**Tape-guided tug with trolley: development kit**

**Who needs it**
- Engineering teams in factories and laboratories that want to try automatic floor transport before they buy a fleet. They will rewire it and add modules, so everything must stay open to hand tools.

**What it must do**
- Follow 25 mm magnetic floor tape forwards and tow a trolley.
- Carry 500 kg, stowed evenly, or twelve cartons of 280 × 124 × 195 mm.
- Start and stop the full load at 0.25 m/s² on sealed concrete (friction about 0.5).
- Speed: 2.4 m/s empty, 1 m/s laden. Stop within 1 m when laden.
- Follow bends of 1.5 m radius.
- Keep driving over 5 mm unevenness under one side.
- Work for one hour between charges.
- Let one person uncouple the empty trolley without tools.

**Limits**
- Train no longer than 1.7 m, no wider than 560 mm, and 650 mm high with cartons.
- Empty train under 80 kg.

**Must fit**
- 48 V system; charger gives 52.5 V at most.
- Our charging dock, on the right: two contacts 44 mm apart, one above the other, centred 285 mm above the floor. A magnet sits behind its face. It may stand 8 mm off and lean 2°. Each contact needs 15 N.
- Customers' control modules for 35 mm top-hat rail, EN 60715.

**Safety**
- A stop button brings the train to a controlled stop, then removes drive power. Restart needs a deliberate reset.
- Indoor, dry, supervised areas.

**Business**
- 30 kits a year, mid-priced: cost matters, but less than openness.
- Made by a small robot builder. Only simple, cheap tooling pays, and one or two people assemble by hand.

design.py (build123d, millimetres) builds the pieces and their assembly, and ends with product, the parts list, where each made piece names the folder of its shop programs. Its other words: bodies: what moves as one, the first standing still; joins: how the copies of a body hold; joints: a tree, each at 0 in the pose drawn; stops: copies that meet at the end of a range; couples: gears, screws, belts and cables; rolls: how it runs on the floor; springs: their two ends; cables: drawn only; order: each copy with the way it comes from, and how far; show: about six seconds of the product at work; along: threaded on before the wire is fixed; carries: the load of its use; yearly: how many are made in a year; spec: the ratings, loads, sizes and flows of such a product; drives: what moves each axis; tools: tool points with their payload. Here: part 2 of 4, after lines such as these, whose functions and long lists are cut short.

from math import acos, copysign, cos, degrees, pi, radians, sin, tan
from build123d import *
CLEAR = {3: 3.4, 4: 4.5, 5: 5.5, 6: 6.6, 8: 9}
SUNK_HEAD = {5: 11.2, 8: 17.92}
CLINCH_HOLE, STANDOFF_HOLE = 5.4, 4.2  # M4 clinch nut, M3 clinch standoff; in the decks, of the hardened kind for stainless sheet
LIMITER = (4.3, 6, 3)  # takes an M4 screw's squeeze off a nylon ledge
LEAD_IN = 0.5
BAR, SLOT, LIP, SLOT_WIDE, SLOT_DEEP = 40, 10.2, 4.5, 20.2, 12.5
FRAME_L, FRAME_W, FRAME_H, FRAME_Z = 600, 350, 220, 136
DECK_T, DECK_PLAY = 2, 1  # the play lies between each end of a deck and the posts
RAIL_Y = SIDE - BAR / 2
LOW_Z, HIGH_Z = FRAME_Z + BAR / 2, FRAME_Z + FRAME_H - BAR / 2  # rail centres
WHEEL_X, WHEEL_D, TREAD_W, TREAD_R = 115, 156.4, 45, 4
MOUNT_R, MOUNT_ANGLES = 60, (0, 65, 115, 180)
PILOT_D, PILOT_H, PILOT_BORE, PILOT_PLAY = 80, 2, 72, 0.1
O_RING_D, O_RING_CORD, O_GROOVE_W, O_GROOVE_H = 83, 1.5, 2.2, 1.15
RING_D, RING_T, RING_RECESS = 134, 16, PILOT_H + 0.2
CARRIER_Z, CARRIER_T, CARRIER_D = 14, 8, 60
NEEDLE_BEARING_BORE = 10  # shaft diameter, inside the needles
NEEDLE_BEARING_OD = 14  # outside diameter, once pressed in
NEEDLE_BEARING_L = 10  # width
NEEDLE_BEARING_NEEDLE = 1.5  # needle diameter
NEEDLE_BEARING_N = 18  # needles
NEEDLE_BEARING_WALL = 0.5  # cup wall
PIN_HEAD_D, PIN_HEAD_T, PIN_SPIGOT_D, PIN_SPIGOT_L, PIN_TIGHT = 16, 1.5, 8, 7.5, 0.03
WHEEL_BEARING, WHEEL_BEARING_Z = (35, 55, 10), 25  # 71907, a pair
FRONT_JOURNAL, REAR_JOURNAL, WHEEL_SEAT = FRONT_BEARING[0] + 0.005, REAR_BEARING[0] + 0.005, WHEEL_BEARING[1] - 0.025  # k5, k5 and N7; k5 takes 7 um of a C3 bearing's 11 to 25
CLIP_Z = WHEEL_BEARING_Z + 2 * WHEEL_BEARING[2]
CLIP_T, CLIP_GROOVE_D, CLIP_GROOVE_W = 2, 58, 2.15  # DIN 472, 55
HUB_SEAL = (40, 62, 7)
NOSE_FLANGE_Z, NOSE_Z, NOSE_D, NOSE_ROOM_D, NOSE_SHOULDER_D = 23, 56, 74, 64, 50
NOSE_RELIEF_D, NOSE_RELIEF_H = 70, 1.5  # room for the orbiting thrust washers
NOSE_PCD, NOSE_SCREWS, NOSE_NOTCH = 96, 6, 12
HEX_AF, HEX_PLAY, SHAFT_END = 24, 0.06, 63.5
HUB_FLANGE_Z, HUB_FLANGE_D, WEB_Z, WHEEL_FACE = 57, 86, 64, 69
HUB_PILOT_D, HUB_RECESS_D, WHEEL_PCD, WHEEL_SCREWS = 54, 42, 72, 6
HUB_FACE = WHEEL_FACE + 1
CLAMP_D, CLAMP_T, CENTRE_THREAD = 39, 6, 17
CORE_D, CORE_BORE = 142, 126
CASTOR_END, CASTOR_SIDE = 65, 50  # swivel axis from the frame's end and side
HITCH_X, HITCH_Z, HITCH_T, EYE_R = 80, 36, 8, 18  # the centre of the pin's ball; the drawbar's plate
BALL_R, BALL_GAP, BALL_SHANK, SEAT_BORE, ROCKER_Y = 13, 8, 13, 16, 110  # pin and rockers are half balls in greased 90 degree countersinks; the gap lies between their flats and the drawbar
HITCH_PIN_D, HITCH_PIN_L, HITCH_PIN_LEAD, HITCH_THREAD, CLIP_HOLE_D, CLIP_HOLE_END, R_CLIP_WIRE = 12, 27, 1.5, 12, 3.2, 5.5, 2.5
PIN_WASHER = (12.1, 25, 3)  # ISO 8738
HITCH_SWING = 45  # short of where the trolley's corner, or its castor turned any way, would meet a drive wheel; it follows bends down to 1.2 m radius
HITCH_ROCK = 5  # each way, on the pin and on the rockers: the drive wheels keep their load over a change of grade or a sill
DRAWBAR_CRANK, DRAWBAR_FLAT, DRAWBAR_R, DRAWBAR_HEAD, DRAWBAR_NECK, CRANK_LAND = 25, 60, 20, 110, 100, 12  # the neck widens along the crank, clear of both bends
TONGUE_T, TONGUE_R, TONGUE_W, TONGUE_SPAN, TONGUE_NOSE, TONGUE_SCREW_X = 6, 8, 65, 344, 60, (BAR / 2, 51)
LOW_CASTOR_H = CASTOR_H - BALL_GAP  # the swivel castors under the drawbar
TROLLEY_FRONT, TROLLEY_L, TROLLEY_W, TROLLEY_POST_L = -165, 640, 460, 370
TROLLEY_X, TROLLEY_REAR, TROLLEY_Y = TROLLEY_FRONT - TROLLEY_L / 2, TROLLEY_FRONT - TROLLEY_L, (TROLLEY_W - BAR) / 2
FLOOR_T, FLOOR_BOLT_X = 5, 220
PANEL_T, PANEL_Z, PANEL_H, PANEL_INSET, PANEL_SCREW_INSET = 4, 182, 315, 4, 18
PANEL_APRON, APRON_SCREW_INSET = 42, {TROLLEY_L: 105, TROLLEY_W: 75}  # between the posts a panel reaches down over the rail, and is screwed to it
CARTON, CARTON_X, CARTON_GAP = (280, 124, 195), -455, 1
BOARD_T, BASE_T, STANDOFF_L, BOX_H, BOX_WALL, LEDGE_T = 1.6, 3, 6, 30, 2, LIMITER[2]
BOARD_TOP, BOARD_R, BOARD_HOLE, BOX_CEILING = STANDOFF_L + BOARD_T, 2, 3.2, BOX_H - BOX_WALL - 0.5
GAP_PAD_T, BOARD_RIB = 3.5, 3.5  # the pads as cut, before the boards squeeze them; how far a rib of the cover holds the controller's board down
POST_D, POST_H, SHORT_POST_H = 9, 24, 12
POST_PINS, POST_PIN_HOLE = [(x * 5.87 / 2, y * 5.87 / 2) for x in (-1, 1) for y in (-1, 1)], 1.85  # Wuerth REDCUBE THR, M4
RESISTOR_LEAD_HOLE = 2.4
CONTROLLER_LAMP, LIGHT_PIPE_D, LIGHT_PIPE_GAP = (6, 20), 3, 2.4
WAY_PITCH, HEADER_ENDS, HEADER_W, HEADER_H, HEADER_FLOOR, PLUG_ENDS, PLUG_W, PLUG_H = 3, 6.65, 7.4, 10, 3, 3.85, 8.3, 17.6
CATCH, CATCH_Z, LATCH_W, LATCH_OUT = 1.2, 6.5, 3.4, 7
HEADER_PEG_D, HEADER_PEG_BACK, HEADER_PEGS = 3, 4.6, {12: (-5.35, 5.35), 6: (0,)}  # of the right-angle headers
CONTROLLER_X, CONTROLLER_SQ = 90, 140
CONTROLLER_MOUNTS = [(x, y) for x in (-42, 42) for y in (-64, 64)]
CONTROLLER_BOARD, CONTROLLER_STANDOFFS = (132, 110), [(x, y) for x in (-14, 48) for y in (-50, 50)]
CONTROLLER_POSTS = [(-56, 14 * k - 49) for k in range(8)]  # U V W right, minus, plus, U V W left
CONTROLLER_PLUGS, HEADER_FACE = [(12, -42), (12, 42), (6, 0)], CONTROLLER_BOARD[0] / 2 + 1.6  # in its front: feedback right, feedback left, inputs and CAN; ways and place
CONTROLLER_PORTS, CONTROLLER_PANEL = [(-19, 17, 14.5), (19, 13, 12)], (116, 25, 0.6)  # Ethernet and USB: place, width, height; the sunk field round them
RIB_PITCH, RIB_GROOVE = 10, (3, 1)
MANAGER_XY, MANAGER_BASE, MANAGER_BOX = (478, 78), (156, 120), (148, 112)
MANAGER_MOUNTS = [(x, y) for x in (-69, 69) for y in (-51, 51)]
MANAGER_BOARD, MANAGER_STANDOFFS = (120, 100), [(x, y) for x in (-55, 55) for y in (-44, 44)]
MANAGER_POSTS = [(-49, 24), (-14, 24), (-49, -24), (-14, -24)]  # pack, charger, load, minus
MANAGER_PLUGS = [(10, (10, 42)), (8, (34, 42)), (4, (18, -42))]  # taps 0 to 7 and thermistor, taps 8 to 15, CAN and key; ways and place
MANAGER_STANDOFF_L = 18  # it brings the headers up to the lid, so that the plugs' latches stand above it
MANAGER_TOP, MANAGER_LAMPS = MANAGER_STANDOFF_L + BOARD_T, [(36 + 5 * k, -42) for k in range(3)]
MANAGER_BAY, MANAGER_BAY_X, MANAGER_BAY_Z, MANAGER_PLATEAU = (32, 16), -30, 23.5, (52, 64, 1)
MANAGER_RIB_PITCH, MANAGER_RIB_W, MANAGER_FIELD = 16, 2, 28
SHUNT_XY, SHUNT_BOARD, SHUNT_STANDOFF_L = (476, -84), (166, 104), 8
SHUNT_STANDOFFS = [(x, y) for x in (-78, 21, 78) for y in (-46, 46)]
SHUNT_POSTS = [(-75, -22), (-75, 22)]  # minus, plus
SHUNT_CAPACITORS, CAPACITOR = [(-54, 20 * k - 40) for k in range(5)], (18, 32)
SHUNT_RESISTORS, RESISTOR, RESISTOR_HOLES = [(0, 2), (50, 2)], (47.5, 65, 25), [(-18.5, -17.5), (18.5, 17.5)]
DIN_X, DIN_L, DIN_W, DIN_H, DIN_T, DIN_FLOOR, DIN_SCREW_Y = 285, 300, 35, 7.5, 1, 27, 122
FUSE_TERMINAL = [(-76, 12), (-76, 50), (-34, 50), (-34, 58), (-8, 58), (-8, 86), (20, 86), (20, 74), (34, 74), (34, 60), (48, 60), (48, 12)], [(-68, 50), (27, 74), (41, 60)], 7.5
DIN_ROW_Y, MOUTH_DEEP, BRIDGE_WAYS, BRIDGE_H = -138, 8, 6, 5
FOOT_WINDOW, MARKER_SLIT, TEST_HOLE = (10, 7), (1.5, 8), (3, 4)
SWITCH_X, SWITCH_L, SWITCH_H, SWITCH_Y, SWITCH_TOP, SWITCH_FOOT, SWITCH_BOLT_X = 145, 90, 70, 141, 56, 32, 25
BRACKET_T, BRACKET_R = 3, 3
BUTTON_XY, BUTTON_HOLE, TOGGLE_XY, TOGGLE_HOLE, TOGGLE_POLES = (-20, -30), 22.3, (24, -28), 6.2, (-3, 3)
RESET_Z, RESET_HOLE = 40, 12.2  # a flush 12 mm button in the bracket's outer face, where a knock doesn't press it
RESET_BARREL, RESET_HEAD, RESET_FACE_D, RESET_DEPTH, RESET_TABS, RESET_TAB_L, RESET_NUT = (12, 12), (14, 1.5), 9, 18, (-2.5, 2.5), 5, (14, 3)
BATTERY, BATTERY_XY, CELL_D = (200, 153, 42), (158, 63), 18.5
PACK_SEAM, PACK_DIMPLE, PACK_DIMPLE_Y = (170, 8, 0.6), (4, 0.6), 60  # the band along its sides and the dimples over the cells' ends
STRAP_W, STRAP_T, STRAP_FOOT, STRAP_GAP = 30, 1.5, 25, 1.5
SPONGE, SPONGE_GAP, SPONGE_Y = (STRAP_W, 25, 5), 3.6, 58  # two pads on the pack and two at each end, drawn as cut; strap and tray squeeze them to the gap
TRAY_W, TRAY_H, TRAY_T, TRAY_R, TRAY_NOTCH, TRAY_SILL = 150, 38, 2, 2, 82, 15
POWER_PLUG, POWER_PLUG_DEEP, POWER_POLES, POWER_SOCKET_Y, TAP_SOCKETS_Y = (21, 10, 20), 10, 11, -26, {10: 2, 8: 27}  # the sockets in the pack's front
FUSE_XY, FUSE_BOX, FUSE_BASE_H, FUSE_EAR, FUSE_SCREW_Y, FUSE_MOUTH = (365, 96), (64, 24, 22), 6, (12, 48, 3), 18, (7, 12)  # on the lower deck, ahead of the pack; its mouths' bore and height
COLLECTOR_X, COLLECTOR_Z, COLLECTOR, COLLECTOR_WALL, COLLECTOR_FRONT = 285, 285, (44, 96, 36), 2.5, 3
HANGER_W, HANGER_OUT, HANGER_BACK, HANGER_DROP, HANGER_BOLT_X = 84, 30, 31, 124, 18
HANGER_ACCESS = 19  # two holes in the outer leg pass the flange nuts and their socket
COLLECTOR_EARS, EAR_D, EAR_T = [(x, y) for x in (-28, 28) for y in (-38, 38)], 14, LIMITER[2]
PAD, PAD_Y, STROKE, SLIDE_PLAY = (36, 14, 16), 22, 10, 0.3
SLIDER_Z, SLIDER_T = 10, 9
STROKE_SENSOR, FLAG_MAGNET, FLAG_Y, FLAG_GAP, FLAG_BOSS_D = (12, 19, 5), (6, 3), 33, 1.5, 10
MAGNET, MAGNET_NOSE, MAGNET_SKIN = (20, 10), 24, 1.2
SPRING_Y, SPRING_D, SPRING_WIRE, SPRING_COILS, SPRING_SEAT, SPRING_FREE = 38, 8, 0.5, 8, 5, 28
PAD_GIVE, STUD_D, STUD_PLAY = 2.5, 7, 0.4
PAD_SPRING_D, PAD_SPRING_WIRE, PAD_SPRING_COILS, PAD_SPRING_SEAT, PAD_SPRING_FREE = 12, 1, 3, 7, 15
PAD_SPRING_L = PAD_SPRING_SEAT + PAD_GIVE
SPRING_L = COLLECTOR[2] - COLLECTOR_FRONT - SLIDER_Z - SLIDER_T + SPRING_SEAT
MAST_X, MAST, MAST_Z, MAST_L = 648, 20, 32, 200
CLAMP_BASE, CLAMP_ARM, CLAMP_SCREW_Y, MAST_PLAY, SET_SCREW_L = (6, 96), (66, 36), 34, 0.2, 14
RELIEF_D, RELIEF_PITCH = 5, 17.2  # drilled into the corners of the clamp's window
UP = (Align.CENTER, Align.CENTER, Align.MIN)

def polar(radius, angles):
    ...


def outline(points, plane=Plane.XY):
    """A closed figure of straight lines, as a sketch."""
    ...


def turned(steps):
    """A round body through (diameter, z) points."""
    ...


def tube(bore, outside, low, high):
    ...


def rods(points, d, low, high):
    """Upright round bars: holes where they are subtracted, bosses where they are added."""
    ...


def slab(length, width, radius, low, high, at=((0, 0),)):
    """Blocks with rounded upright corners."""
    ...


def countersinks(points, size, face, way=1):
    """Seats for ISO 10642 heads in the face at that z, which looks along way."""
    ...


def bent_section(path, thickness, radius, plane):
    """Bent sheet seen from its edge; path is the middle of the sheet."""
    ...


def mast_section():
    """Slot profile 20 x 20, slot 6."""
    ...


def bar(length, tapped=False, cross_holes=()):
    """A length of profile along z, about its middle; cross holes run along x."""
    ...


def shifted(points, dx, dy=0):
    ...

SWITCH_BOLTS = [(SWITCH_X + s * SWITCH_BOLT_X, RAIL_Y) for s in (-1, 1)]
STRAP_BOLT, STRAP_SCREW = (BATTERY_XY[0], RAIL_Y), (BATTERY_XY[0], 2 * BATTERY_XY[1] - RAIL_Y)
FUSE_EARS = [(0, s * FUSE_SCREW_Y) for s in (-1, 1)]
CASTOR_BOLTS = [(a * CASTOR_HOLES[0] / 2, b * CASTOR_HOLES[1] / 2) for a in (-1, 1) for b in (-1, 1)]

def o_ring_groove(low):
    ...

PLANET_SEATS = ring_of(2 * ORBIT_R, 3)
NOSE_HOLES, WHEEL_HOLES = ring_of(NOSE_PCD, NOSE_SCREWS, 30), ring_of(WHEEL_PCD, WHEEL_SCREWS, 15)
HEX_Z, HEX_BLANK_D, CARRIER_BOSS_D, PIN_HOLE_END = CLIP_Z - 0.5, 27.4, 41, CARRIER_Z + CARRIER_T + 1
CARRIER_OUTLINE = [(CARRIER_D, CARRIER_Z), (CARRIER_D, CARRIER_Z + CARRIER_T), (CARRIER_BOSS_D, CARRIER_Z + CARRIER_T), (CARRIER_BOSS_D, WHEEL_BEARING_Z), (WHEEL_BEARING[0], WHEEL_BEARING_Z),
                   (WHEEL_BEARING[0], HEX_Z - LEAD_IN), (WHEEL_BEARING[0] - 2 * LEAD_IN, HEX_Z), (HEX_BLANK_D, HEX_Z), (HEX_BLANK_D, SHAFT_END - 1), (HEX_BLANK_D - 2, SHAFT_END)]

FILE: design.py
def make_carrier():
    with BuildPart() as carrier:
        add(turned([(0, CARRIER_Z), *CARRIER_OUTLINE, (8, SHAFT_END), (8, SHAFT_END - CENTRE_THREAD), (0, SHAFT_END - CENTRE_THREAD)]))
        with BuildSketch(Plane.XY.offset(HEX_Z)):  # the hexagon that drives the hub
            Circle(WHEEL_BEARING[0] / 2)
            RegularPolygon((HEX_AF - HEX_PLAY) / 2, 6, major_radius=False, mode=Mode.SUBTRACT)
        extrude(amount=SHAFT_END - HEX_Z, mode=Mode.SUBTRACT)
        add(rods(PLANET_SEATS, PIN_SPIGOT_D, CARRIER_Z, PIN_HOLE_END), mode=Mode.SUBTRACT)
    return carrier.part


HUB_SEAL_Z = NOSE_Z - HUB_SEAL[2]
NOSE_OUTSIDE = [(NOSE_D - 2, NOSE_Z), (NOSE_D, NOSE_Z - 1), (NOSE_D, NOSE_FLANGE_Z + 2), (NOSE_D + 4, NOSE_FLANGE_Z), (RING_D - 2, NOSE_FLANGE_Z), (RING_D, NOSE_FLANGE_Z - 1)]
NOSE_INSIDE = [(HUB_SEAL[1] + 2 * LEAD_IN, NOSE_Z), (HUB_SEAL[1], NOSE_Z - LEAD_IN), (HUB_SEAL[1], HUB_SEAL_Z - 0.3), (WHEEL_SEAT + 0.6, HUB_SEAL_Z - 0.3), (WHEEL_SEAT, HUB_SEAL_Z - 0.6),
               (WHEEL_SEAT, WHEEL_BEARING_Z), (NOSE_SHOULDER_D, WHEEL_BEARING_Z)]
NOSE_PILOT_Z, NOSE_ROOM_Z = RING_T - PILOT_H, CARRIER_Z + CARRIER_T + 0.6
NOSE_ROOM = [(NOSE_RELIEF_D, NOSE_PILOT_Z), (NOSE_RELIEF_D, NOSE_PILOT_Z + NOSE_RELIEF_H), (NOSE_ROOM_D, NOSE_PILOT_Z + NOSE_RELIEF_H), (NOSE_ROOM_D, NOSE_ROOM_Z)]


def make_bearing_housing():
    with BuildPart() as housing:
        add(turned([*NOSE_OUTSIDE, (RING_D, RING_T), (PILOT_D - PILOT_PLAY, RING_T), (PILOT_D - PILOT_PLAY, NOSE_PILOT_Z), *NOSE_ROOM, (NOSE_SHOULDER_D, NOSE_ROOM_Z), *NOSE_INSIDE[::-1]]))
        add(rods([(0, 0)], CLIP_GROOVE_D, CLIP_Z, CLIP_Z + CLIP_GROOVE_W), mode=Mode.SUBTRACT)
        add(o_ring_groove(RING_T), mode=Mode.SUBTRACT)
        add(rods(NOSE_HOLES, CLEAR[5], RING_T, NOSE_FLANGE_Z), mode=Mode.SUBTRACT)
        with BuildSketch(Plane.XY.offset(RING_T)):  # notches for the heads of the mounting screws
            for angle, place in zip(MOUNT_ANGLES, polar(MOUNT_R + NOSE_NOTCH / 2, MOUNT_ANGLES)):
                with Locations(place):
                    SlotCenterToCenter(NOSE_NOTCH, NOSE_NOTCH, rotation=angle)
        extrude(amount=NOSE_FLANGE_Z - RING_T, mode=Mode.SUBTRACT)
    return housing.part


HUB_INNER_SIDE = [(HUB_SEAL[0] - 2, CLIP_Z), (HUB_SEAL[0], CLIP_Z + 2), (HUB_SEAL[0], HUB_FLANGE_Z), (HUB_FLANGE_D, HUB_FLANGE_Z)]
HUB_OUTER_SIDE = [(HUB_PILOT_D - PILOT_PLAY - 2 * LEAD_IN, HUB_FACE), (HUB_PILOT_D - PILOT_PLAY, HUB_FACE - LEAD_IN), (HUB_PILOT_D - PILOT_PLAY, WEB_Z), (HUB_FLANGE_D, WEB_Z)]


def make_hub():
    with BuildPart() as hub:
        add(turned([(0, CLIP_Z), *HUB_INNER_SIDE, *HUB_OUTER_SIDE[::-1], (HUB_RECESS_D, HUB_FACE), (HUB_RECESS_D, WEB_Z), (0, WEB_Z)]))
        with BuildSketch(Plane.XY.offset(CLIP_Z)):
            RegularPolygon(HEX_AF / 2, 6, major_radius=False)
        extrude(amount=WEB_Z - CLIP_Z, mode=Mode.SUBTRACT)
        add(rods(WHEEL_HOLES, 5, HUB_FLANGE_Z, WEB_Z), mode=Mode.SUBTRACT)
    return hub.part


def make_hub_washer():
    face, head = WEB_Z + CLAMP_T, SUNK_HEAD[8]
    return turned([(CLEAR[8], WEB_Z), (CLAMP_D, WEB_Z), (CLAMP_D, face - 1), (CLAMP_D - 2, face), (head, face), (CLEAR[8], face - (head - CLEAR[8]) / 2)])


TREAD_Z = WHEEL_FACE - TREAD_W


def make_wheel_core():
    with BuildPart() as core:
        add(turned([(CORE_BORE + 2, TREAD_Z), (CORE_D, TREAD_Z), (CORE_D, WHEEL_FACE), (HUB_PILOT_D, WHEEL_FACE), (HUB_PILOT_D, WEB_Z + LEAD_IN), (HUB_PILOT_D + 2 * LEAD_IN, WEB_Z),
                    (CORE_BORE - 6, WEB_Z), (CORE_BORE, WEB_Z - 3), (CORE_BORE, TREAD_Z + 1)]))
        add(rods(WHEEL_HOLES, CLEAR[5], WEB_Z, WHEEL_FACE), mode=Mode.SUBTRACT)
        add(countersinks(WHEEL_HOLES, 5, WHEEL_FACE), mode=Mode.SUBTRACT)
    return core.part


def make_tread():
    with BuildPart() as tread:
        add(tube(CORE_D, WHEEL_D, TREAD_Z, WHEEL_FACE))
        fillet([e for e in tread.edges().filter_by(GeomType.CIRCLE) if e.radius > CORE_D / 2 + 1], TREAD_R)
    return tread.part


def bearing_ring(size, outer):
    bore, outside, width = size
    split = bore + 0.3 * (outside - bore)
    race = lambda d: [(d, 0.7 * width), (d - 1.2, 0.6 * width), (d - 1.2, 0.4 * width), (d, 0.3 * width)]
    if not outer:
        return turned([(bore, 0), (bore, width), (split, width), *race(split), (split, 0)])
    rim = outside - 0.3 * (outside - bore)
    return turned([(split + 0.1, 0.3), (rim, 0.3), (rim, 0), (outside, 0), (outside, width), (rim, width), (rim, width - 0.3), (split + 0.1, width - 0.3), *race(split + 0.1)])


def make_needle_bearing_cup():
    with BuildPart() as cup:
        Cylinder(NEEDLE_BEARING_OD / 2, NEEDLE_BEARING_L)
        fillet(cup.edges().filter_by(GeomType.CIRCLE), 0.8 * NEEDLE_BEARING_WALL)  # drawn and rolled over
        Cylinder(NEEDLE_BEARING_OD / 2 - NEEDLE_BEARING_WALL, NEEDLE_BEARING_L - 2 * NEEDLE_BEARING_WALL, mode=Mode.SUBTRACT)
        Cylinder(NEEDLE_BEARING_BORE / 2 + 0.2 * NEEDLE_BEARING_NEEDLE, NEEDLE_BEARING_L, mode=Mode.SUBTRACT)  # the lips keep the cage in
    return Pos(0, 0, NEEDLE_BEARING_L / 2) * cup.part


def make_needle_bearing_needles():
    middle, room = (NEEDLE_BEARING_BORE + NEEDLE_BEARING_NEEDLE) / 2, NEEDLE_BEARING_L - 2 * NEEDLE_BEARING_WALL
    with BuildPart() as needles:
        Cylinder(middle + 0.25 * NEEDLE_BEARING_NEEDLE, room - 0.2)  # the cage
        Cylinder(middle - 0.2 * NEEDLE_BEARING_NEEDLE, room, mode=Mode.SUBTRACT)
        with PolarLocations(middle, NEEDLE_BEARING_N):
            Cylinder(NEEDLE_BEARING_NEEDLE / 2 - 0.01, room - 0.4 * NEEDLE_BEARING_NEEDLE - 0.6)
    return Pos(0, 0, NEEDLE_BEARING_L / 2) * needles.part


def lip_seal(size):
    """The open side, with the spring, looks along +z."""
    bore, outside, width = size
    return turned([(bore + 1, 0), (outside, 0), (outside, width), (outside - 3, width), (outside - 3, 1.5), (bore + 4, 1.5), (bore + 4, width - 1.5), (bore, width - 1.5), (bore, width - 2.5), (bore + 1, width - 3.5)])


def make_circlip():
    with BuildPart() as clip:
        with BuildSketch():
            Circle(CLIP_GROOVE_D / 2)
            Circle(NOSE_SHOULDER_D / 2 - 0.5, mode=Mode.SUBTRACT)
            with Locations(*polar(24.5, (-18, 18))):
                Circle(3)
                Circle(1.2, mode=Mode.SUBTRACT)
            with Locations((CLIP_GROOVE_D / 2, 0)):
                Rectangle(20, 10, mode=Mode.SUBTRACT)
        extrude(amount=CLIP_T)
    return clip.part


def make_o_ring():
    with BuildPart() as ring:
        Torus((O_RING_D + O_RING_CORD) / 2, O_RING_CORD / 2)
    return ring.part


# ---------------------------------------------------------------- hitch and trolley

# Drawbar, tongue and pin have their origin at the centre of the pin's ball
SWING, CRANK, ROCK = radians(HITCH_SWING), radians(DRAWBAR_CRANK), radians(HITCH_ROCK)
EYE_Z, HEAD_Z = BALL_GAP + HITCH_T / 2, LOW_CASTOR_H + HITCH_T / 2 - HITCH_Z  # the middle of the plate
DRAWBAR_ROOT, CRANK_L = TROLLEY_FRONT - HITCH_X, (HEAD_Z - EYE_Z) / sin(CRANK)
DRAWBAR_PATH = [(DRAWBAR_ROOT - DRAWBAR_HEAD, HEAD_Z), (-DRAWBAR_FLAT - CRANK_L * cos(CRANK), HEAD_Z), (-DRAWBAR_FLAT, EYE_Z), (EYE_R, EYE_Z)]
DRAWBAR_THREADS = [(DRAWBAR_ROOT - CASTOR_END + x, side * (TROLLEY_W / 2 - CASTOR_SIDE) + y) for side in (-1, 1) for y, x in CASTOR_BOLTS]
ROCKER_SEATS, SEAT_D = [(DRAWBAR_ROOT - BAR / 2, side * ROCKER_Y) for side in (-1, 1)], 2 * (BALL_R / sin(radians(45)) - BALL_GAP)
SHANK_END = round((BALL_GAP + HITCH_T + PIN_WASHER[1] / 2 * sin(ROCK)) / cos(ROCK), 1)  # a washer there keeps the drawbar on each ball, and ends its rocking

# The tongue's legs stop the swing, where the upper edge of the drawbar's flank meets their rear edge
FLARE = (DRAWBAR_NECK / 2 - EYE_R) / (CRANK_L - 2 * CRANK_LAND)
FLANK_AT_PIN, FLANK_SLOPE = EYE_R + FLARE * (HITCH_T / 2 * tan(CRANK) - CRANK_LAND - DRAWBAR_FLAT / cos(CRANK)), FLARE / cos(CRANK)
TONGUE_INSIDE = round((FLANK_AT_PIN + HITCH_X * (sin(SWING) + FLANK_SLOPE * cos(SWING))) / (cos(SWING) - FLANK_SLOPE * sin(SWING)), 1)
TONGUE_LEG, TONGUE_TOP = TONGUE_INSIDE + TONGUE_T / 2, FRAME_Z - HITCH_Z - TONGUE_T / 2
TONGUE_PATH = [(-TONGUE_SPAN / 2, TONGUE_TOP), (-TONGUE_LEG, TONGUE_TOP), (-TONGUE_LEG, -TONGUE_T / 2), (TONGUE_LEG, -TONGUE_T / 2), (TONGUE_LEG, TONGUE_TOP), (TONGUE_SPAN / 2, TONGUE_TOP)]
TONGUE_HOLES = [(x - HITCH_X, side * RAIL_Y) for x in TONGUE_SCREW_X for side in (-1, 1)]


def tongue_outline(span):
    """A strip along y, with a nose that reaches between the motors."""
    front = TONGUE_W - HITCH_X
    with BuildSketch() as blank:
        with Locations((front - TONGUE_W / 2, 0)):
            RectangleRounded(TONGUE_W, span, 5)
        with Locations((EYE_R - TONGUE_W / 2, 0)):
            RectangleRounded(TONGUE_W, TONGUE_NOSE, EYE_R)
        fillet([v for v in blank.vertices() if abs(v.X - front) < 0.01 and abs(v.Y) < TONGUE_NOSE], 5)
        Circle(CLEAR[8] / 2, mode=Mode.SUBTRACT)
    return blank.sketch


def make_hitch_tongue():
    """A stirrup under the lower rails, which holds the pin near the floor: there the pull takes little load off the tug's castors."""
    with BuildPart() as tongue:
        extrude(bent_section(TONGUE_PATH, TONGUE_T, TONGUE_R, Plane.YZ), amount=HITCH_X, both=True)
        extrude(tongue_outline(TONGUE_SPAN), amount=FRAME_Z, both=True, mode=Mode.INTERSECT)
        add(rods(TONGUE_HOLES, CLEAR[8], 0, FRAME_Z), mode=Mode.SUBTRACT)
    return tongue.part


def drawbar_outline(knee, root):
    """The eye at the origin, the neck from x = knee on, and the head from x = root on."""
    with BuildSketch() as blank:
        with Locations((root - DRAWBAR_HEAD / 2, 0)):
            RectangleRounded(DRAWBAR_HEAD, TROLLEY_W, 5)
        with Locations(((root + knee) / 2, 0)):
            Rectangle(knee - root, DRAWBAR_NECK)
        with Locations((knee / 2, 0)):
            Rectangle(-knee, 2 * EYE_R)
        Circle(EYE_R)
        fillet([v for v in blank.vertices() if abs(v.X - root) < 0.01 and abs(v.Y) < DRAWBAR_NECK], 10)
    return blank.sketch


def drawbar_flanks():
    """What is cut from the crank's edges, so that it narrows toward the eye; x = 0 is the lower bend."""
    with BuildSketch() as flanks:
        for side in (-1, 1):
            corners = [(CRANK_LAND, EYE_R), (-CRANK_LAND, EYE_R), (CRANK_LAND - CRANK_L, DRAWBAR_NECK / 2), (CRANK_LAND, DRAWBAR_NECK)]
            add(outline([(x, side * y) for x, y in corners[::side]]))
    return flanks.sketch


def ball_seats(points, face, way):
    """Bores with a countersink in the face at that z, which looks along way."""
    with BuildPart() as seats:
        with Locations(*[(x, y, face) for x, y in points]):
            add(turned([(0, 0), (SEAT_D, 0), (SEAT_BORE, -way * (SEAT_D - SEAT_BORE) / 2), (SEAT_BORE, -way * HITCH_T), (0, -way * HITCH_T)]))
    return seats.part


def make_drawbar():
    """Its head lies across the trolley's front, on both swivel castors; its neck is cranked down to the pin."""
    crank = Plane((-DRAWBAR_FLAT, 0, EYE_Z), x_dir=(cos(CRANK), 0, -sin(CRANK)), z_dir=(sin(CRANK), 0, cos(CRANK)))
    with BuildPart() as drawbar:
        extrude(bent_section(DRAWBAR_PATH, HITCH_T, DRAWBAR_R, Plane.XZ), amount=TROLLEY_W / 2, both=True)
        extrude(drawbar_outline(-DRAWBAR_FLAT, DRAWBAR_ROOT), amount=FRAME_Z, both=True, mode=Mode.INTERSECT)
        extrude(crank * drawbar_flanks(), amount=2 * HITCH_T, both=True, mode=Mode.SUBTRACT)
        add(ball_seats([(0, 0)], BALL_GAP, -1), mode=Mode.SUBTRACT)
        add(ball_seats(ROCKER_SEATS, HEAD_Z + HITCH_T / 2, 1), mode=Mode.SUBTRACT)
        add(rods(DRAWBAR_THREADS, 8, 0, FRAME_Z), mode=Mode.SUBTRACT)
    return drawbar.part


def ball_stud():
    """A half ball that stands on z = 0, with a shank on its crown."""
    with BuildPart() as stud:
        with BuildSketch(Plane.XZ) as half:
            Circle(BALL_R)
            Rectangle(BALL_R, BALL_R, align=Align.MIN, mode=Mode.INTERSECT)
            Rectangle(BALL_SHANK / 2, SHANK_END, align=Align.MIN)
        revolve(half.sketch, Axis.Z)
    return stud.part


CLIP_HOLE_Z = HITCH_PIN_L - CLIP_HOLE_END


def make_hitch_pin():
    with BuildPart() as pin:
        add(ball_stud())
        add(rods([(0, 0)], HITCH_PIN_D, SHANK_END, HITCH_PIN_L))
        chamfer(pin.edges().group_by(Axis.Z)[-1], HITCH_PIN_LEAD)
        add(rods([(0, 0)], 8, 0, HITCH_THREAD), mode=Mode.SUBTRACT)
        with Locations((0, 0, CLIP_HOLE_Z)):
            Cylinder(CLIP_HOLE_D / 2, 2 * BALL_R, rotation=(90, 0, 0), mode=Mode.SUBTRACT)
    return pin.part


def make_rocker():
    with BuildPart() as rocker:
        add(ball_stud())
        chamfer(rocker.edges().group_by(Axis.Z)[-1], LEAD_IN)
        add(rods([(0, 0)], CLEAR[8], 0, SHANK_END), mode=Mode.SUBTRACT)
    return rocker.part


def make_r_clip():
    """The straight leg runs along y through the pin; the other one springs round it."""
    leg, slope = (CLIP_HOLE_D - R_CLIP_WIRE) / 2, radians(25)
    bow = (HITCH_PIN_D + R_CLIP_WIRE) / 2 / cos(slope)
    waist = bow - 7 * tan(slope)
    with BuildPart() as clip:
        with BuildLine() as wire:
            FilletPolyline((leg, 14), (leg, -34), (13, -34), (13, -20), (waist, -7), (bow, 0), (waist, 7), (waist + 5, 16), radius=5)
        with BuildSketch(Plane((leg, 14, 0), z_dir=(0, 1, 0))):
            Circle(R_CLIP_WIRE / 2)
        sweep(path=wire.line)
    return clip.part


def make_trolley_side_rail():
    return bar(TROLLEY_L - 2 * BAR)


def make_trolley_end_rail():
    return bar(TROLLEY_W - 2 * BAR, tapped=True)


def make_trolley_post():
    return bar(TROLLEY_POST_L, cross_holes=((BAR - TROLLEY_POST_L) / 2,))


FLOOR_BOLTS = [(a * FLOOR_BOLT_X, b * TROLLEY_Y) for a in (-1, 1) for b in (-1, 1)]


def make_trolley_floor():
    """Its corners are cut away for the posts and gussets."""
    with BuildPart() as floor:
        with BuildSketch() as blank:
            Rectangle(TROLLEY_L - 2, TROLLEY_W - 2)
            with GridLocations(TROLLEY_L, TROLLEY_W, 2, 2):
                Rectangle(4 * BAR + 2, 2 * BAR + 2, mode=Mode.SUBTRACT)
            fillet(blank.vertices(), 2)
        extrude(amount=FLOOR_T)
        add(rods(FLOOR_BOLTS, CLEAR[8], 0, FLOOR_T), mode=Mode.SUBTRACT)
    return floor.part


def panel_screws(span):
    return [(a * (span - BAR) / 2, b * (PANEL_H / 2 - PANEL_SCREW_INSET)) for a in (-1, 1) for b in (-1, 1)]


def apron_screws(span):
    return [(a * (span / 2 - APRON_SCREW_INSET[span]), LOW_Z - PANEL_Z - PANEL_H / 2) for a in (-1, 1)]


def panel(span):
    with BuildPart() as pane:
        with BuildSketch() as blank:
            Rectangle(span - 2 * PANEL_INSET, PANEL_H)
            with Locations((0, -(PANEL_H + PANEL_APRON) / 2)):
                Rectangle(span - 2 * BAR, PANEL_APRON)
            fillet(blank.vertices(), 5)
        extrude(amount=PANEL_T)
        add(rods(panel_screws(span) + apron_screws(span), CLEAR[8], 0, PANEL_T), mode=Mode.SUBTRACT)
    return pane.part


def make_side_panel():
    return panel(TROLLEY_L)


def make_end_panel():
    return panel(TROLLEY_W)


def make_carton():
    with BuildPart() as carton:
        Box(*CARTON, align=UP)
        fillet(carton.edges(), 2)
        add(slab(CARTON[0], 1.5, 0, CARTON[2] - 1.5, CARTON[2]), mode=Mode.SUBTRACT)  # where the flaps meet
    return carton.part


# ---------------------------------------------------------------- controller, battery manager and shunt regulator

def base_plate(size, mounts, standoffs):
    with BuildPart() as base:
        add(slab(*size, 5, 0, BASE_T))
        add(rods(mounts, CLEAR[4], 0, BASE_T), mode=Mode.SUBTRACT)
        add(rods(standoffs, STANDOFF_HOLE, 0, BASE_T), mode=Mode.SUBTRACT)
    return base.part


def bare_board(size, screws, posts=(), *more):
    """more: further holes, as (places, diameter)."""
    pins = [(x + a, y + b) for x, y in posts for a, b in POST_PINS]
    with BuildPart() as board:
        add(slab(*size, BOARD_R, 0, BOARD_T))
        for places, d in ((screws, BOARD_HOLE), (posts, 4.3), (pins, POST_PIN_HOLE), *more):
            if places:
                add(rods(places, d, 0, BOARD_T), mode=Mode.SUBTRACT)
    return board.part


def row_of(ways):
    """From the first pin of a connector's row to its last."""
    return WAY_PITCH * (ways / 2 - 1)

def box_cover(size, bays, bay, mounts, posts, lamps):
    """A hood over a board, with bays in its walls whose ledges take the mounting screws."""
    with BuildPart() as cover:
        add(slab(*size, 5, BASE_T, BOX_H))
        fillet(cover.edges().group_by(Axis.Z)[-1], 2.5)
        add(slab(size[0] - 2 * BOX_WALL, size[1] - 2 * BOX_WALL, 3, BASE_T, BOX_CEILING) - slab(bay + 2 * BOX_WALL, bay + 2 * BOX_WALL, 7, 0, BOX_H, bays), mode=Mode.SUBTRACT)
        add(slab(bay, bay, 5, BASE_T + LEDGE_T, BOX_H, bays), mode=Mode.SUBTRACT)
        add(rods(mounts, LIMITER[1] + 0.2, 0, BOX_H), mode=Mode.SUBTRACT)
        add(rods(posts, POST_D + 1, BASE_T, BOX_H), mode=Mode.SUBTRACT)
        add(rods(lamps, LIGHT_PIPE_D + 0.1, BASE_T, BOX_H), mode=Mode.SUBTRACT)
    return cover.part


def make_controller_base():
    return base_plate((CONTROLLER_SQ, CONTROLLER_SQ), CONTROLLER_MOUNTS, CONTROLLER_STANDOFFS)


def make_controller_board():
    jack_pegs = [(56.7, CONTROLLER_PORTS[0][0] + side * 5.7) for side in (-1, 1)]
    header_pegs = [(HEADER_FACE - HEADER_PEG_BACK, y + aside) for ways, y in CONTROLLER_PLUGS for aside in HEADER_PEGS[ways]]
    return bare_board(CONTROLLER_BOARD, CONTROLLER_STANDOFFS, CONTROLLER_POSTS, (jack_pegs, 3.25), (header_pegs, HEADER_PEG_D))


def make_controller_cover():
    size = CONTROLLER_SQ - 1
    windows = CONTROLLER_PORTS + [(y, row_of(ways) + HEADER_ENDS + 1, HEADER_W / 2 + LATCH_OUT + 2) for ways, y in CONTROLLER_PLUGS]
    with BuildPart() as cover:
        add(box_cover((size, size), [(x, y * 68 / 64) for x, y in CONTROLLER_MOUNTS], 20, CONTROLLER_MOUNTS, CONTROLLER_POSTS, [CONTROLLER_LAMP]))
        rib = (size - CONTROLLER_BOARD[0]) / 2 + BOARD_RIB - 1
        add(slab(rib, CONTROLLER_BOARD[1], 0, BOARD_TOP, BOX_H - BOX_WALL, [(1 + (rib - size) / 2, 0)]))
        add(slab(size - 26, RIB_GROOVE[0], 0, BOX_H - RIB_GROOVE[1], BOX_H, [(11, RIB_PITCH * k) for k in range(-5, 6)]), mode=Mode.SUBTRACT)
        add(slab(2 * CONTROLLER_PANEL[2], CONTROLLER_PANEL[0], 0, BASE_T, CONTROLLER_PANEL[1], [(size / 2, 0)]), mode=Mode.SUBTRACT)
        for y, width, height in windows:
            add(slab(10, width, 0, BASE_T, BOARD_TOP + height, [(size / 2, y)]), mode=Mode.SUBTRACT)
    return cover.part


def make_manager_base():
    return base_plate(MANAGER_BASE, MANAGER_MOUNTS, MANAGER_STANDOFFS)


def make_manager_board():
    return bare_board(MANAGER_BOARD, MANAGER_STANDOFFS, MANAGER_POSTS)


def make_manager_cover():
    """Grooves run up its long walls and over its top. The posts stand on a plateau, and the right wall has a step."""
    side, (bay_l, bay_w), plateau_top = MANAGER_BOX[1] / 2, MANAGER_BAY, BOX_H + MANAGER_PLATEAU[2]
    ribs = [(MANAGER_RIB_PITCH * k, s * side) for k in range(-3, 4) for s in (-1, 1)]
    with BuildPart() as cover:
        add(box_cover(MANAGER_BOX, [(x * 74 / 69, y * 56 / 51) for x, y in MANAGER_MOUNTS], 20, MANAGER_MOUNTS, MANAGER_POSTS, MANAGER_LAMPS))
        add(slab(bay_l + 2 * BOX_WALL, bay_w + BOX_WALL, 0, MANAGER_BAY_Z - BOX_WALL, BOX_CEILING, [(MANAGER_BAY_X, (bay_w + BOX_WALL) / 2 - side)]))
        add(slab(MANAGER_RIB_W, 1.6, 0, BASE_T, BOX_H, ribs), mode=Mode.SUBTRACT)
        add(slab(MANAGER_RIB_W, 2 * side - MANAGER_FIELD, 0, BOX_H - RIB_GROOVE[1], BOX_H, ribs), mode=Mode.SUBTRACT)
        add(slab(bay_l, 2 * bay_w, 4, MANAGER_BAY_Z, BOX_H, [(MANAGER_BAY_X, -side)]), mode=Mode.SUBTRACT)
        add(slab(*MANAGER_PLATEAU[:2], 6, BOX_CEILING, plateau_top, [((MANAGER_POSTS[0][0] + MANAGER_POSTS[1][0]) / 2, 0)]))
        add(rods(MANAGER_POSTS, POST_D + 1, BASE_T, plateau_top), mode=Mode.SUBTRACT)
        for ways, (x, y) in MANAGER_PLUGS:  # a window for each header, with a notch for the latch on its inner side
            add(slab(row_of(ways) + HEADER_ENDS + 1.4, PLUG_W + 1.4, 1, BOX_CEILING, BOX_H, [(x, y)]), mode=Mode.SUBTRACT)
            add(slab(LATCH_W + 3, LATCH_OUT + 1, 1, BOX_CEILING, BOX_H, [(x, y - copysign((LATCH_OUT + 1) / 2, y))]), mode=Mode.SUBTRACT)
    return cover.part


GAP_PADS = {"Controller gap pad": ((40, 108), (-45, 0)), "Manager gap pad": ((52, 60), (-33, 0))}  # under the MOSFETs and posts
HEAT_BLOCK_T = MANAGER_STANDOFF_L - STANDOFF_L
RESISTOR_LEADS = [(0, side * (RESISTOR[1] / 2 + 5)) for side in (-1, 1)]
RESISTOR_SCREWS = [(x + a, y + b) for x, y in SHUNT_RESISTORS for a, b in RESISTOR_HOLES]


def make_controller_gap_pad():
    return slab(*GAP_PADS["Controller gap pad"][0], 0, BASE_T, BASE_T + GAP_PAD_T)


def make_manager_gap_pad():
    return slab(*GAP_PADS["Manager gap pad"][0], 0, BASE_T, BASE_T + GAP_PAD_T)


def make_heat_block():
    """It carries the manager's heat from the gap pad down to the base."""
    return slab(*GAP_PADS["Manager gap pad"][0], 0, BASE_T, BASE_T + HEAT_BLOCK_T)


def make_shunt_board():
    return bare_board(SHUNT_BOARD, SHUNT_STANDOFFS + RESISTOR_SCREWS, SHUNT_POSTS, ([(x + a, y + b) for x, y in SHUNT_RESISTORS for a, b in RESISTOR_LEADS], RESISTOR_LEAD_HOLE))


def make_capacitor():
    d, h = CAPACITOR
    return turned([(0, 0), (d, 0), (d, 2), (d - 1.2, 3), (d, 4), (d, h - 1), (d - 2, h), (d - 4, h), (d - 4, h - 0.4), (0, h - 0.4)])


def make_resistor():
    """Wire-wound, in a finned aluminium body; its two leads are bent down to the board."""
    width, length, height = RESISTOR
    with BuildPart() as resistor:
        add(slab(width, length, 0, 0, 3))
        with BuildSketch(Plane.XZ) as body:
            with Locations((0, height / 2)):
                Rectangle(27, height)
            fillet(body.vertices().group_by(Axis.Y)[-1], 8)
            with Locations(*[(s * 13.5, z) for s in (-1, 1) for z in (7, 11, 15)]):
                Rectangle(3, 1.5, mode=Mode.SUBTRACT)
        extrude(amount=length / 2, both=True)
        with Locations((0, 0, height / 2)):
            Cylinder(7, length + 3, rotation=(90, 0, 0))
            Cylinder(1.5, length + 14, rotation=(90, 0, 0))
        add(rods(RESISTOR_LEADS, 2, -BOARD_T - 1, height / 2))
        add(rods(RESISTOR_HOLES, CLEAR[3], 0, 3), mode=Mode.SUBTRACT)
    return resistor.part


def power_post(height):
    with BuildPart() as post:
        add(turned([(0, 0), (POST_D, 0), (POST_D, height), (4, height), (4, height - 7.5), (0, height - 7.5)]))
        add(slab(POST_D, POST_D, 0, 0, 0.5))
        add(rods(POST_PINS, 1.5, -BOARD_T - 0.5, 0))
    return post.part


LUG_T, LUG_REACH, LUG_AXIS = 1, 24, 3.4


def make_ring_lug():
    """Insulated ring terminal M4 for 6 mm2; the wire leaves along +x."""
    with BuildPart() as lug:
        add(tube(4.3, POST_D, 0, LUG_T))
        add(slab(9, 5, 0, 0, LUG_T, [(7, 0)]))
        with Locations((LUG_REACH - 7, 0, LUG_AXIS)):
            Cylinder(LUG_AXIS, 14, rotation=(0, 90, 0))
    return lug.part


def make_header(ways):
    """The plug comes in along z; the catch for its latch stands on the +y side."""
    side = HEADER_W / 2
    with BuildPart() as header:
        Box(row_of(ways) + HEADER_ENDS, HEADER_W, HEADER_H, align=UP)
        add(slab(row_of(ways) + WAY_PITCH + 0.1, 2 * WAY_PITCH + 0.1, 0, HEADER_FLOOR, HEADER_H), mode=Mode.SUBTRACT)
        extrude(outline([(side, CATCH_Z), (side + CATCH, CATCH_Z), (side, HEADER_H - 0.5)], Plane.YZ), amount=1, both=True)
    return header.part


def make_plug(ways):
    """In its header's coordinates. The latch rocks on a web: a thumb on its outer end lifts the hook."""
    inner, hook, web = HEADER_W / 2 + CATCH + 0.1, CATCH_Z - 0.1, HEADER_H + 2.5
    latch = [(inner - 0.6, hook), (inner - 0.6, hook - 0.6), (inner, hook - 1.6), (inner + 1, hook - 1.6), (inner + 1, web + 1), (LATCH_OUT, PLUG_H), (LATCH_OUT - 1, PLUG_H),
             (inner, web + 1), (PLUG_W / 2, web + 1), (PLUG_W / 2, web), (inner, web), (inner, hook)]
    with BuildPart() as plug:
        add(slab(row_of(ways) + WAY_PITCH, 2 * WAY_PITCH, 0, HEADER_FLOOR, HEADER_H))
        add(slab(row_of(ways) + PLUG_ENDS, PLUG_W, 0, HEADER_H, PLUG_H))
        extrude(outline(latch, Plane.YZ), amount=LATCH_W / 2, both=True)
        with Locations((0, 0, PLUG_H)):
            with GridLocations(WAY_PITCH, WAY_PITCH, ways // 2, 2):
                Box(2, 2, 1, mode=Mode.SUBTRACT)
    return plug.part


# ---------------------------------------------------------------- top-hat rail, switches and battery

def make_din_rail():
    half = DIN_FLOOR / 2 - DIN_T / 2
    path = [(-DIN_W / 2, DIN_H - DIN_T / 2), (-half, DIN_H - DIN_T / 2), (-half, DIN_T / 2), (half, DIN_T / 2), (half, DIN_H - DIN_T / 2), (DIN_W / 2, DIN_H - DIN_T / 2)]
    with BuildPart() as rail:
        extrude(bent_section(path, DIN_T, 0.8, Plane.XZ), amount=DIN_L / 2, both=True)
        with BuildSketch():
            with GridLocations(0, DIN_SCREW_Y / 5, 1, 11):
                SlotOverall(15, 5.2, rotation=90)
        extrude(amount=DIN_T, mode=Mode.SUBTRACT)
    return rail.part


def mouth_size(width):
    return min(width - 1.8, 7)


def din_module(shape, windows=(), slits=(), test_holes=(), mouth_d=None):
    """Its foot hooks under both flanges of the rail."""
    profile, mouths, width = shape
    hook = [(DIN_W / 2 + 4, 12), (DIN_W / 2 + 4, 4), (DIN_W / 2 - 1.5, 4), (DIN_W / 2 - 1.5, DIN_H - DIN_T), (DIN_W / 2, DIN_H - DIN_T), (DIN_W / 2, DIN_H)]
    with BuildPart() as module:
        extrude(outline(profile + hook + [(-x, z) for x, z in hook[::-1]], Plane.XZ), amount=width / 2 - 0.1, both=True)
        for x, z, *y in mouths:
            add(rods([(x, sum(y))], mouth_d or mouth_size(width), z - MOUTH_DEEP, z + 4), mode=Mode.SUBTRACT)
        for x, z in windows:
            add(slab(FOOT_WINDOW[0], width, 0, z - FOOT_WINDOW[1] / 2, z + FOOT_WINDOW[1] / 2, [(x, 0)]), mode=Mode.SUBTRACT)
        for x, z in slits:
            add(slab(MARKER_SLIT[0], width, 0, z - MARKER_SLIT[1], z, [(x, 0)]), mode=Mode.SUBTRACT)
        for x, z in test_holes:
            add(rods([(x, 0)], TEST_HOLE[0], z - TEST_HOLE[1], z), mode=Mode.SUBTRACT)
    return module.part


def make_terminal_bridge():
    """A comb that joins the inputs of the first fuse terminals; it is drawn from the first one's origin."""
    _, (_, (x, z), _), pitch = FUSE_TERMINAL
    with BuildPart() as bridge:
        add(slab(7, BRIDGE_WAYS * pitch - 1, 1, z, z + BRIDGE_H, [(x, (BRIDGE_WAYS - 1) * pitch / 2)]))
        add(rods([(x, k * pitch) for k in range(BRIDGE_WAYS)], mouth_size(pitch), z - MOUTH_DEEP + 1, z))
    return bridge.part


SWITCH_PATH = [(SWITCH_FOOT, BRACKET_T / 2), (0, BRACKET_T / 2), (0, SWITCH_H - BRACKET_T / 2), (-SWITCH_TOP, SWITCH_H - BRACKET_T / 2)]
RESET_SEAT = Location(Plane((0, BRACKET_T / 2, RESET_Z), x_dir=(1, 0, 0), z_dir=(0, 1, 0)))


def make_switch_bracket():
    with BuildPart() as bracket:
        extrude(bent_section(SWITCH_PATH, BRACKET_T, BRACKET_R, Plane.YZ), amount=SWITCH_L / 2, both=True)
        add(rods(shifted(SWITCH_BOLTS, -SWITCH_X, -SWITCH_Y), CLEAR[8], 0, BRACKET_T), mode=Mode.SUBTRACT)
        add(rods([BUTTON_XY], BUTTON_HOLE, 0, SWITCH_H), mode=Mode.SUBTRACT)
        add(rods([TOGGLE_XY], TOGGLE_HOLE, 0, SWITCH_H), mode=Mode.SUBTRACT)
        add(RESET_SEAT * rods([(0, 0)], RESET_HOLE, -BRACKET_T, 0), mode=Mode.SUBTRACT)
    return bracket.part


BUTTON_DEEP = 44


def make_button():
    """22 mm latching push button; z = 0 is the panel's face."""
    return turned([(0, 9), (23, 9), (23, 7), (28, 7), (29.5, 0), (22, 0), (22, -14), (0, -14)])


def make_contact_block():
    """It screws on the button's neck from behind the panel, and carries two contacts."""
    with BuildPart() as block:
        add(slab(30, 36, 3, -16, -BRACKET_T))
        add(slab(10, 36, 1, -BUTTON_DEEP, -16, [(-9, 0), (9, 0)]))
        add(rods([(0, 0)], 22, -14, 0), mode=Mode.SUBTRACT)
    return block.part


def make_toggle():
    with BuildPart() as switch:
        add(slab(13, 12, 0, -13, -BRACKET_T))
        add(slab(10, 0.8, 0, -18, -13, [(0, y) for y in TOGGLE_POLES]))
        add(turned([(0, -BRACKET_T), (6, -BRACKET_T), (6, 5), (2.7, 5), (3.2, 14), (0, 15)]))
    return switch.part


def make_reset_button():
    """z = 0 is the panel's face; two solder tabs stand behind its switch block."""
    (barrel, thread), (head, height) = RESET_BARREL, RESET_HEAD
    with BuildPart() as button:
        add(turned([(0, -RESET_DEPTH), (barrel - 2, -RESET_DEPTH), (barrel - 2, -thread), (barrel, -thread), (barrel, 0), (head, 0), (head, height - 0.8), (head - 1.6, height), (0, height)]))
        add(rods([(0, 0)], RESET_FACE_D, height, height + 0.3))
        add(slab(0.5, 2.2, 0, -RESET_DEPTH - RESET_TAB_L, -RESET_DEPTH, [(x, 0) for x in RESET_TABS]))
    return button.part


PACK_FRONT = Location(Plane((BATTERY[0] / 2, 0, BATTERY[2] / 2), x_dir=(0, 1, 0), z_dir=(1, 0, 0)))


def make_battery():
    """Cells lying across in two layers; their holders scallop the long edges."""
    length, width, height = BATTERY
    with BuildPart() as pack:
        Box(*BATTERY, align=UP)
        fillet(pack.edges().filter_by(Axis.Y), 5)
        with Locations(*[(CELL_D * (k - 4.5), s * (width / 2 - 3), z) for k in range(10) for s in (-1, 1) for z in (0, height)]):
            Box(4, 6, 4, rotation=(0, 45, 0), mode=Mode.SUBTRACT)
        with Locations(*[(0, s * width / 2, height / 2) for s in (-1, 1)]):
            Box(PACK_SEAM[0], 2 * PACK_SEAM[2], PACK_SEAM[1], mode=Mode.SUBTRACT)
        add(rods([(CELL_D * k, s * PACK_DIMPLE_Y) for k in range(-4, 5) if abs(k) > 1 for s in (-1, 1)], PACK_DIMPLE[0], height - PACK_DIMPLE[1], height), mode=Mode.SUBTRACT)
        add(PACK_FRONT * slab(POWER_PLUG[0] - 2, POWER_PLUG[1] - 2, 0, -POWER_PLUG_DEEP, 0, [(POWER_SOCKET_Y, 0)]), mode=Mode.SUBTRACT)
        for ways, y in TAP_SOCKETS_Y.items():
            add(PACK_FRONT * Pos(y, 0) * make_header(ways))
    return pack.part


def make_battery_plug():
    with BuildPart() as plug:
        add(slab(POWER_PLUG[0] - 2, POWER_PLUG[1] - 2, 0, -POWER_PLUG_DEEP, 0))
        add(slab(*POWER_PLUG[:2], 2, 0, POWER_PLUG[2]))
    return plug.part


STRAP_HALF = BATTERY[1] / 2 + STRAP_GAP + STRAP_T / 2
STRAP_PATH = [(s * y, z) for s in (-1, 1) for y, z in [(STRAP_HALF + STRAP_FOOT, STRAP_T / 2), (STRAP_HALF, STRAP_T / 2), (STRAP_HALF, BATTERY[2] + SPONGE_GAP + STRAP_T / 2)][::-s]]
STRAP_HOLES = [((0, y - BATTERY_XY[1]), CLEAR[size]) for (_, y), size in ((STRAP_SCREW, 4), (STRAP_BOLT, 8))]


def make_battery_strap():
    with BuildPart() as strap:
        extrude(bent_section(STRAP_PATH, STRAP_T, STRAP_T, Plane.YZ), amount=STRAP_W / 2, both=True)
        for place, d in STRAP_HOLES:
            add(rods([place], d, 0, STRAP_T), mode=Mode.SUBTRACT)
    return strap.part


TRAY_END, TRAY_SPAN = BATTERY[0] / 2 + SPONGE_GAP, 2 * (STRAP_HALF + STRAP_FOOT)
TRAY_PATH = [(s * (TRAY_END + TRAY_T / 2), z) for s in (-1, 1) for z in (TRAY_H, TRAY_T / 2)[::-s]]


def make_battery_tray():
    """Its two ears lie under the strap's feet, and share their screws."""
    with BuildPart() as tray:
        extrude(bent_section(TRAY_PATH, TRAY_T, TRAY_R, Plane.XZ), amount=TRAY_W / 2, both=True)
        add(slab(STRAP_W, TRAY_SPAN, 0, 0, TRAY_T))
        with BuildSketch(Plane.YZ):
            with Locations((0, TRAY_H)):
                RectangleRounded(TRAY_NOTCH, 2 * (TRAY_H - TRAY_SILL), 2 * TRAY_R)
        extrude(amount=BATTERY[0], both=True, mode=Mode.SUBTRACT)
        fillet(tray.edges().filter_by(Axis.X).group_by(Axis.Z)[-1], 2 * TRAY_R)
        for place, d in STRAP_HOLES:
            add(rods([place], d, 0, TRAY_T), mode=Mode.SUBTRACT)
    return tray.part


def make_main_fuse():
    """A holder for a bolt-down fuse: a base with two ears, and a lid over the fuse and the leads' lugs."""
    length, width, height = FUSE_BOX
    with BuildPart() as holder:
        add(slab(length, width, 3, 0, FUSE_BASE_H))
        add(slab(length - 1, width - 1, 2.5, FUSE_BASE_H, height))
        fillet(holder.edges().group_by(Axis.Z)[-1], 2)
        add(slab(*FUSE_EAR[:2], 4, 0, FUSE_EAR[2]))
        add(rods(FUSE_EARS, CLEAR[4], 0, FUSE_EAR[2]), mode=Mode.SUBTRACT)
        with Locations(*[(s * length / 2, 0, FUSE_MOUTH[1]) for s in (-1, 1)]):
            Cylinder(FUSE_MOUTH[0] / 2, 2 * MOUTH_DEEP, rotation=(0, 90, 0), mode=Mode.SUBTRACT)
    return holder.part


def make_grommet(size):
    hole, bore, flange, lip = size
    with BuildPart() as grommet:
        with Locations((0, 0, 0), (0, 0, -DECK_T - lip)):
            Cylinder(flange / 2, lip, align=UP)
        fillet(grommet.edges().filter_by(GeomType.CIRCLE), 0.4 * lip)
        add(rods([(0, 0)], hole, -DECK_T, 0))
        add(rods([(0, 0)], bore, -DECK_T - lip, lip), mode=Mode.SUBTRACT)
    return grommet.part


# ---------------------------------------------------------------- charge collector

HANGER_TOP = FRAME_Z + FRAME_H - COLLECTOR_Z
HANGER_PATH = [(HANGER_TOP - HANGER_DROP, -BRACKET_T / 2), (HANGER_TOP - BRACKET_T / 2, -BRACKET_T / 2), (HANGER_TOP - BRACKET_T / 2, BRACKET_T / 2 - HANGER_OUT), (HANGER_TOP - HANGER_BACK, BRACKET_T / 2 - HANGER_OUT)]
HANGER_BOLTS = [(s * HANGER_BOLT_X, HIGH_Z - COLLECTOR_Z) for s in (-1, 1)]
CAVITY = (COLLECTOR[0] - 2 * COLLECTOR_WALL, COLLECTOR[1] - 2 * COLLECTOR_WALL)
PADS, SPRINGS = [(0, -PAD_Y), (0, PAD_Y)], [(0, -SPRING_Y), (0, SPRING_Y)]
SLIDER_FACE, PAD_THREAD = SLIDER_Z + SLIDER_T, 10
PAD_Z = SLIDER_FACE + PAD_GIVE
FLAG_XY, FLAG_Z = ((STROKE_SENSOR[0] - CAVITY[0]) / 2, FLAG_Y), STROKE_SENSOR[2] + FLAG_GAP
STROKE_SENSOR_XY = (FLAG_XY[0], FLAG_Y + FLAG_BOSS_D / 2 - STROKE_SENSOR[1] / 2)  # it lies on the bracket, along the housing's wall


def make_collector_bracket():
    with BuildPart() as bracket:
        extrude(bent_section(HANGER_PATH, BRACKET_T, BRACKET_R, Plane.YZ), amount=HANGER_W / 2, both=True)
        add(rods(HANGER_BOLTS, CLEAR[8], -HANGER_OUT, BRACKET_T - HANGER_OUT), mode=Mode.SUBTRACT)
        add(rods(HANGER_BOLTS, HANGER_ACCESS, -BRACKET_T, 0), mode=Mode.SUBTRACT)
        add(rods(COLLECTOR_EARS, CLINCH_HOLE, -BRACKET_T, 0), mode=Mode.SUBTRACT)
    return bracket.part


def make_collector_housing():
    width, height, depth = COLLECTOR
    with BuildPart() as housing:
        add(slab(width, height, 3, 0, depth))
        fillet(housing.edges().group_by(Axis.Z)[-1], 2)
        add(slab(2 * COLLECTOR_EARS[-1][0] + EAR_D, EAR_D, EAR_D / 2 - 0.5, 0, EAR_T, [(0, y) for _, y in COLLECTOR_EARS[:2]]))
        add(slab(*CAVITY, 1, 0, depth - COLLECTOR_FRONT), mode=Mode.SUBTRACT)
        add(slab(PAD[0] + 2 * SLIDE_PLAY, PAD[1] + 2 * SLIDE_PLAY, 1, 0, depth, PADS), mode=Mode.SUBTRACT)
        add(rods([(0, 0)], MAGNET_NOSE + 2 * SLIDE_PLAY, 0, depth), mode=Mode.SUBTRACT)
        add(rods(SPRINGS, SPRING_D - 2 * SPRING_WIRE - 1, depth - COLLECTOR_FRONT - 4, depth - COLLECTOR_FRONT))  # pegs for the springs
        add(slab(3 * COLLECTOR_WALL, 2 * PAD_Y + 10, 0, 0, SLIDER_Z + STROKE + 1, [(width / 2, 0)]), mode=Mode.SUBTRACT)  # way out for the leads
        add(rods(COLLECTOR_EARS, LIMITER[1] + 0.2, 0, EAR_T), mode=Mode.SUBTRACT)
    return housing.part


def make_collector_slider():
    """Its legs rest on the bracket; its boss meets the housing's front at the end of the stroke. The magnet lies behind the skin of a nose between the pads."""
    width, height, boss = CAVITY[0] - 2 * SLIDE_PLAY, CAVITY[1] - 2 * SLIDE_PLAY, COLLECTOR[2] - COLLECTOR_FRONT - STROKE
    with BuildPart() as slider:
        add(slab(width, height, 1.5, SLIDER_Z, SLIDER_FACE))
        add(slab(width, 6, 1.5, 0, SLIDER_Z, [(0, s * (height / 2 - 3)) for s in (-1, 1)]))
        add(slab(width, 2 * PAD_Y - PAD[1] - 2 * SLIDE_PLAY, 1.5, SLIDER_FACE, boss))  # it keeps the pads square
        add(rods([(0, 0)], MAGNET_NOSE, boss, COLLECTOR[2]))
        add(rods([(0, 0)], MAGNET[0] + 0.4, SLIDER_Z, COLLECTOR[2] - MAGNET_SKIN), mode=Mode.SUBTRACT)
        add(rods([FLAG_XY], FLAG_BOSS_D, FLAG_Z, SLIDER_Z))
        add(rods([FLAG_XY], FLAG_MAGNET[0] + 0.4, FLAG_Z, FLAG_Z + FLAG_MAGNET[1]), mode=Mode.SUBTRACT)
        add(rods(SPRINGS, SPRING_D + 0.8, SLIDER_FACE - SPRING_SEAT, SLIDER_FACE), mode=Mode.SUBTRACT)
        add(rods(PADS, STUD_D + STUD_PLAY, SLIDER_Z, SLIDER_FACE), mode=Mode.SUBTRACT)
        with Locations(*PADS):  # a groove for each pad's spring, round the guide of its stud
            add(tube(PAD_SPRING_D - 2 * PAD_SPRING_WIRE - 0.5, PAD_SPRING_D + 0.8, SLIDER_FACE - PAD_SPRING_SEAT, SLIDER_FACE), mode=Mode.SUBTRACT)
    return slider.part


def make_charge_pad():
    """A copper block. Its stud slides in the slider and carries the current to the lug, which is its stop."""
    with BuildPart() as pad:
        add(slab(*PAD[:2], 1, PAD_Z, PAD_Z + PAD[2]))
        add(rods([(0, 0)], STUD_D, SLIDER_Z, PAD_Z))
        add(rods([(0, 0)], 4, SLIDER_Z, SLIDER_Z + PAD_THREAD), mode=Mode.SUBTRACT)
    return pad.part


def make_pad_spring():
    return tube(PAD_SPRING_D - 2 * PAD_SPRING_WIRE, PAD_SPRING_D, 0, PAD_SPRING_L)


def make_return_spring():
    return tube(SPRING_D - 2 * SPRING_WIRE, SPRING_D, 0, SPRING_L)


# ---------------------------------------------------------------- tape sensor

MAST_HOLE, MAST_THREAD = MAST + MAST_PLAY, 16
RELIEFS = [(MAST_X - FRAME_L + a * RELIEF_PITCH / 2, b * RELIEF_PITCH / 2) for a in (-1, 1) for b in (-1, 1)]


def make_sensor_clamp():
    """x runs forward from the rail's face; two set screws hold the post at its height."""
    mast = MAST_X - FRAME_L
    with BuildPart() as clamp:
        with BuildSketch() as plan:
            Rectangle(*CLAMP_BASE, align=(Align.MIN, Align.CENTER))
            Rectangle(*CLAMP_ARM, align=(Align.MIN, Align.CENTER))
            fillet([v for v in plan.vertices() if abs(abs(v.Y) - CLAMP_ARM[1] / 2) < 0.01 and v.X > 1], 6)
            with Locations((mast, 0)):
                Rectangle(MAST_HOLE, MAST_HOLE, mode=Mode.SUBTRACT)
            with Locations(*RELIEFS):
                Circle(RELIEF_D / 2, mode=Mode.SUBTRACT)
        extrude(amount=BAR / 2, both=True)
        with Locations((0, -CLAMP_SCREW_Y, 0), (0, CLAMP_SCREW_Y, 0)):
            Cylinder(CLEAR[8] / 2, 3 * CLAMP_BASE[0], rotation=(0, 90, 0), mode=Mode.SUBTRACT)
        with Locations((mast, 0, 0)):
            Cylinder(2.5, BAR, rotation=(0, 90, 0), align=UP, mode=Mode.SUBTRACT)
            Cylinder(2.5, BAR, rotation=(-90, 0, 0), align=UP, mode=Mode.SUBTRACT)
    return clamp.part


def make_sensor_post():
    with BuildPart() as post:
        extrude(mast_section(), amount=MAST_L)
        add(rods([(0, 0)], 5, 0, MAST_THREAD), mode=Mode.SUBTRACT)
    return post.part
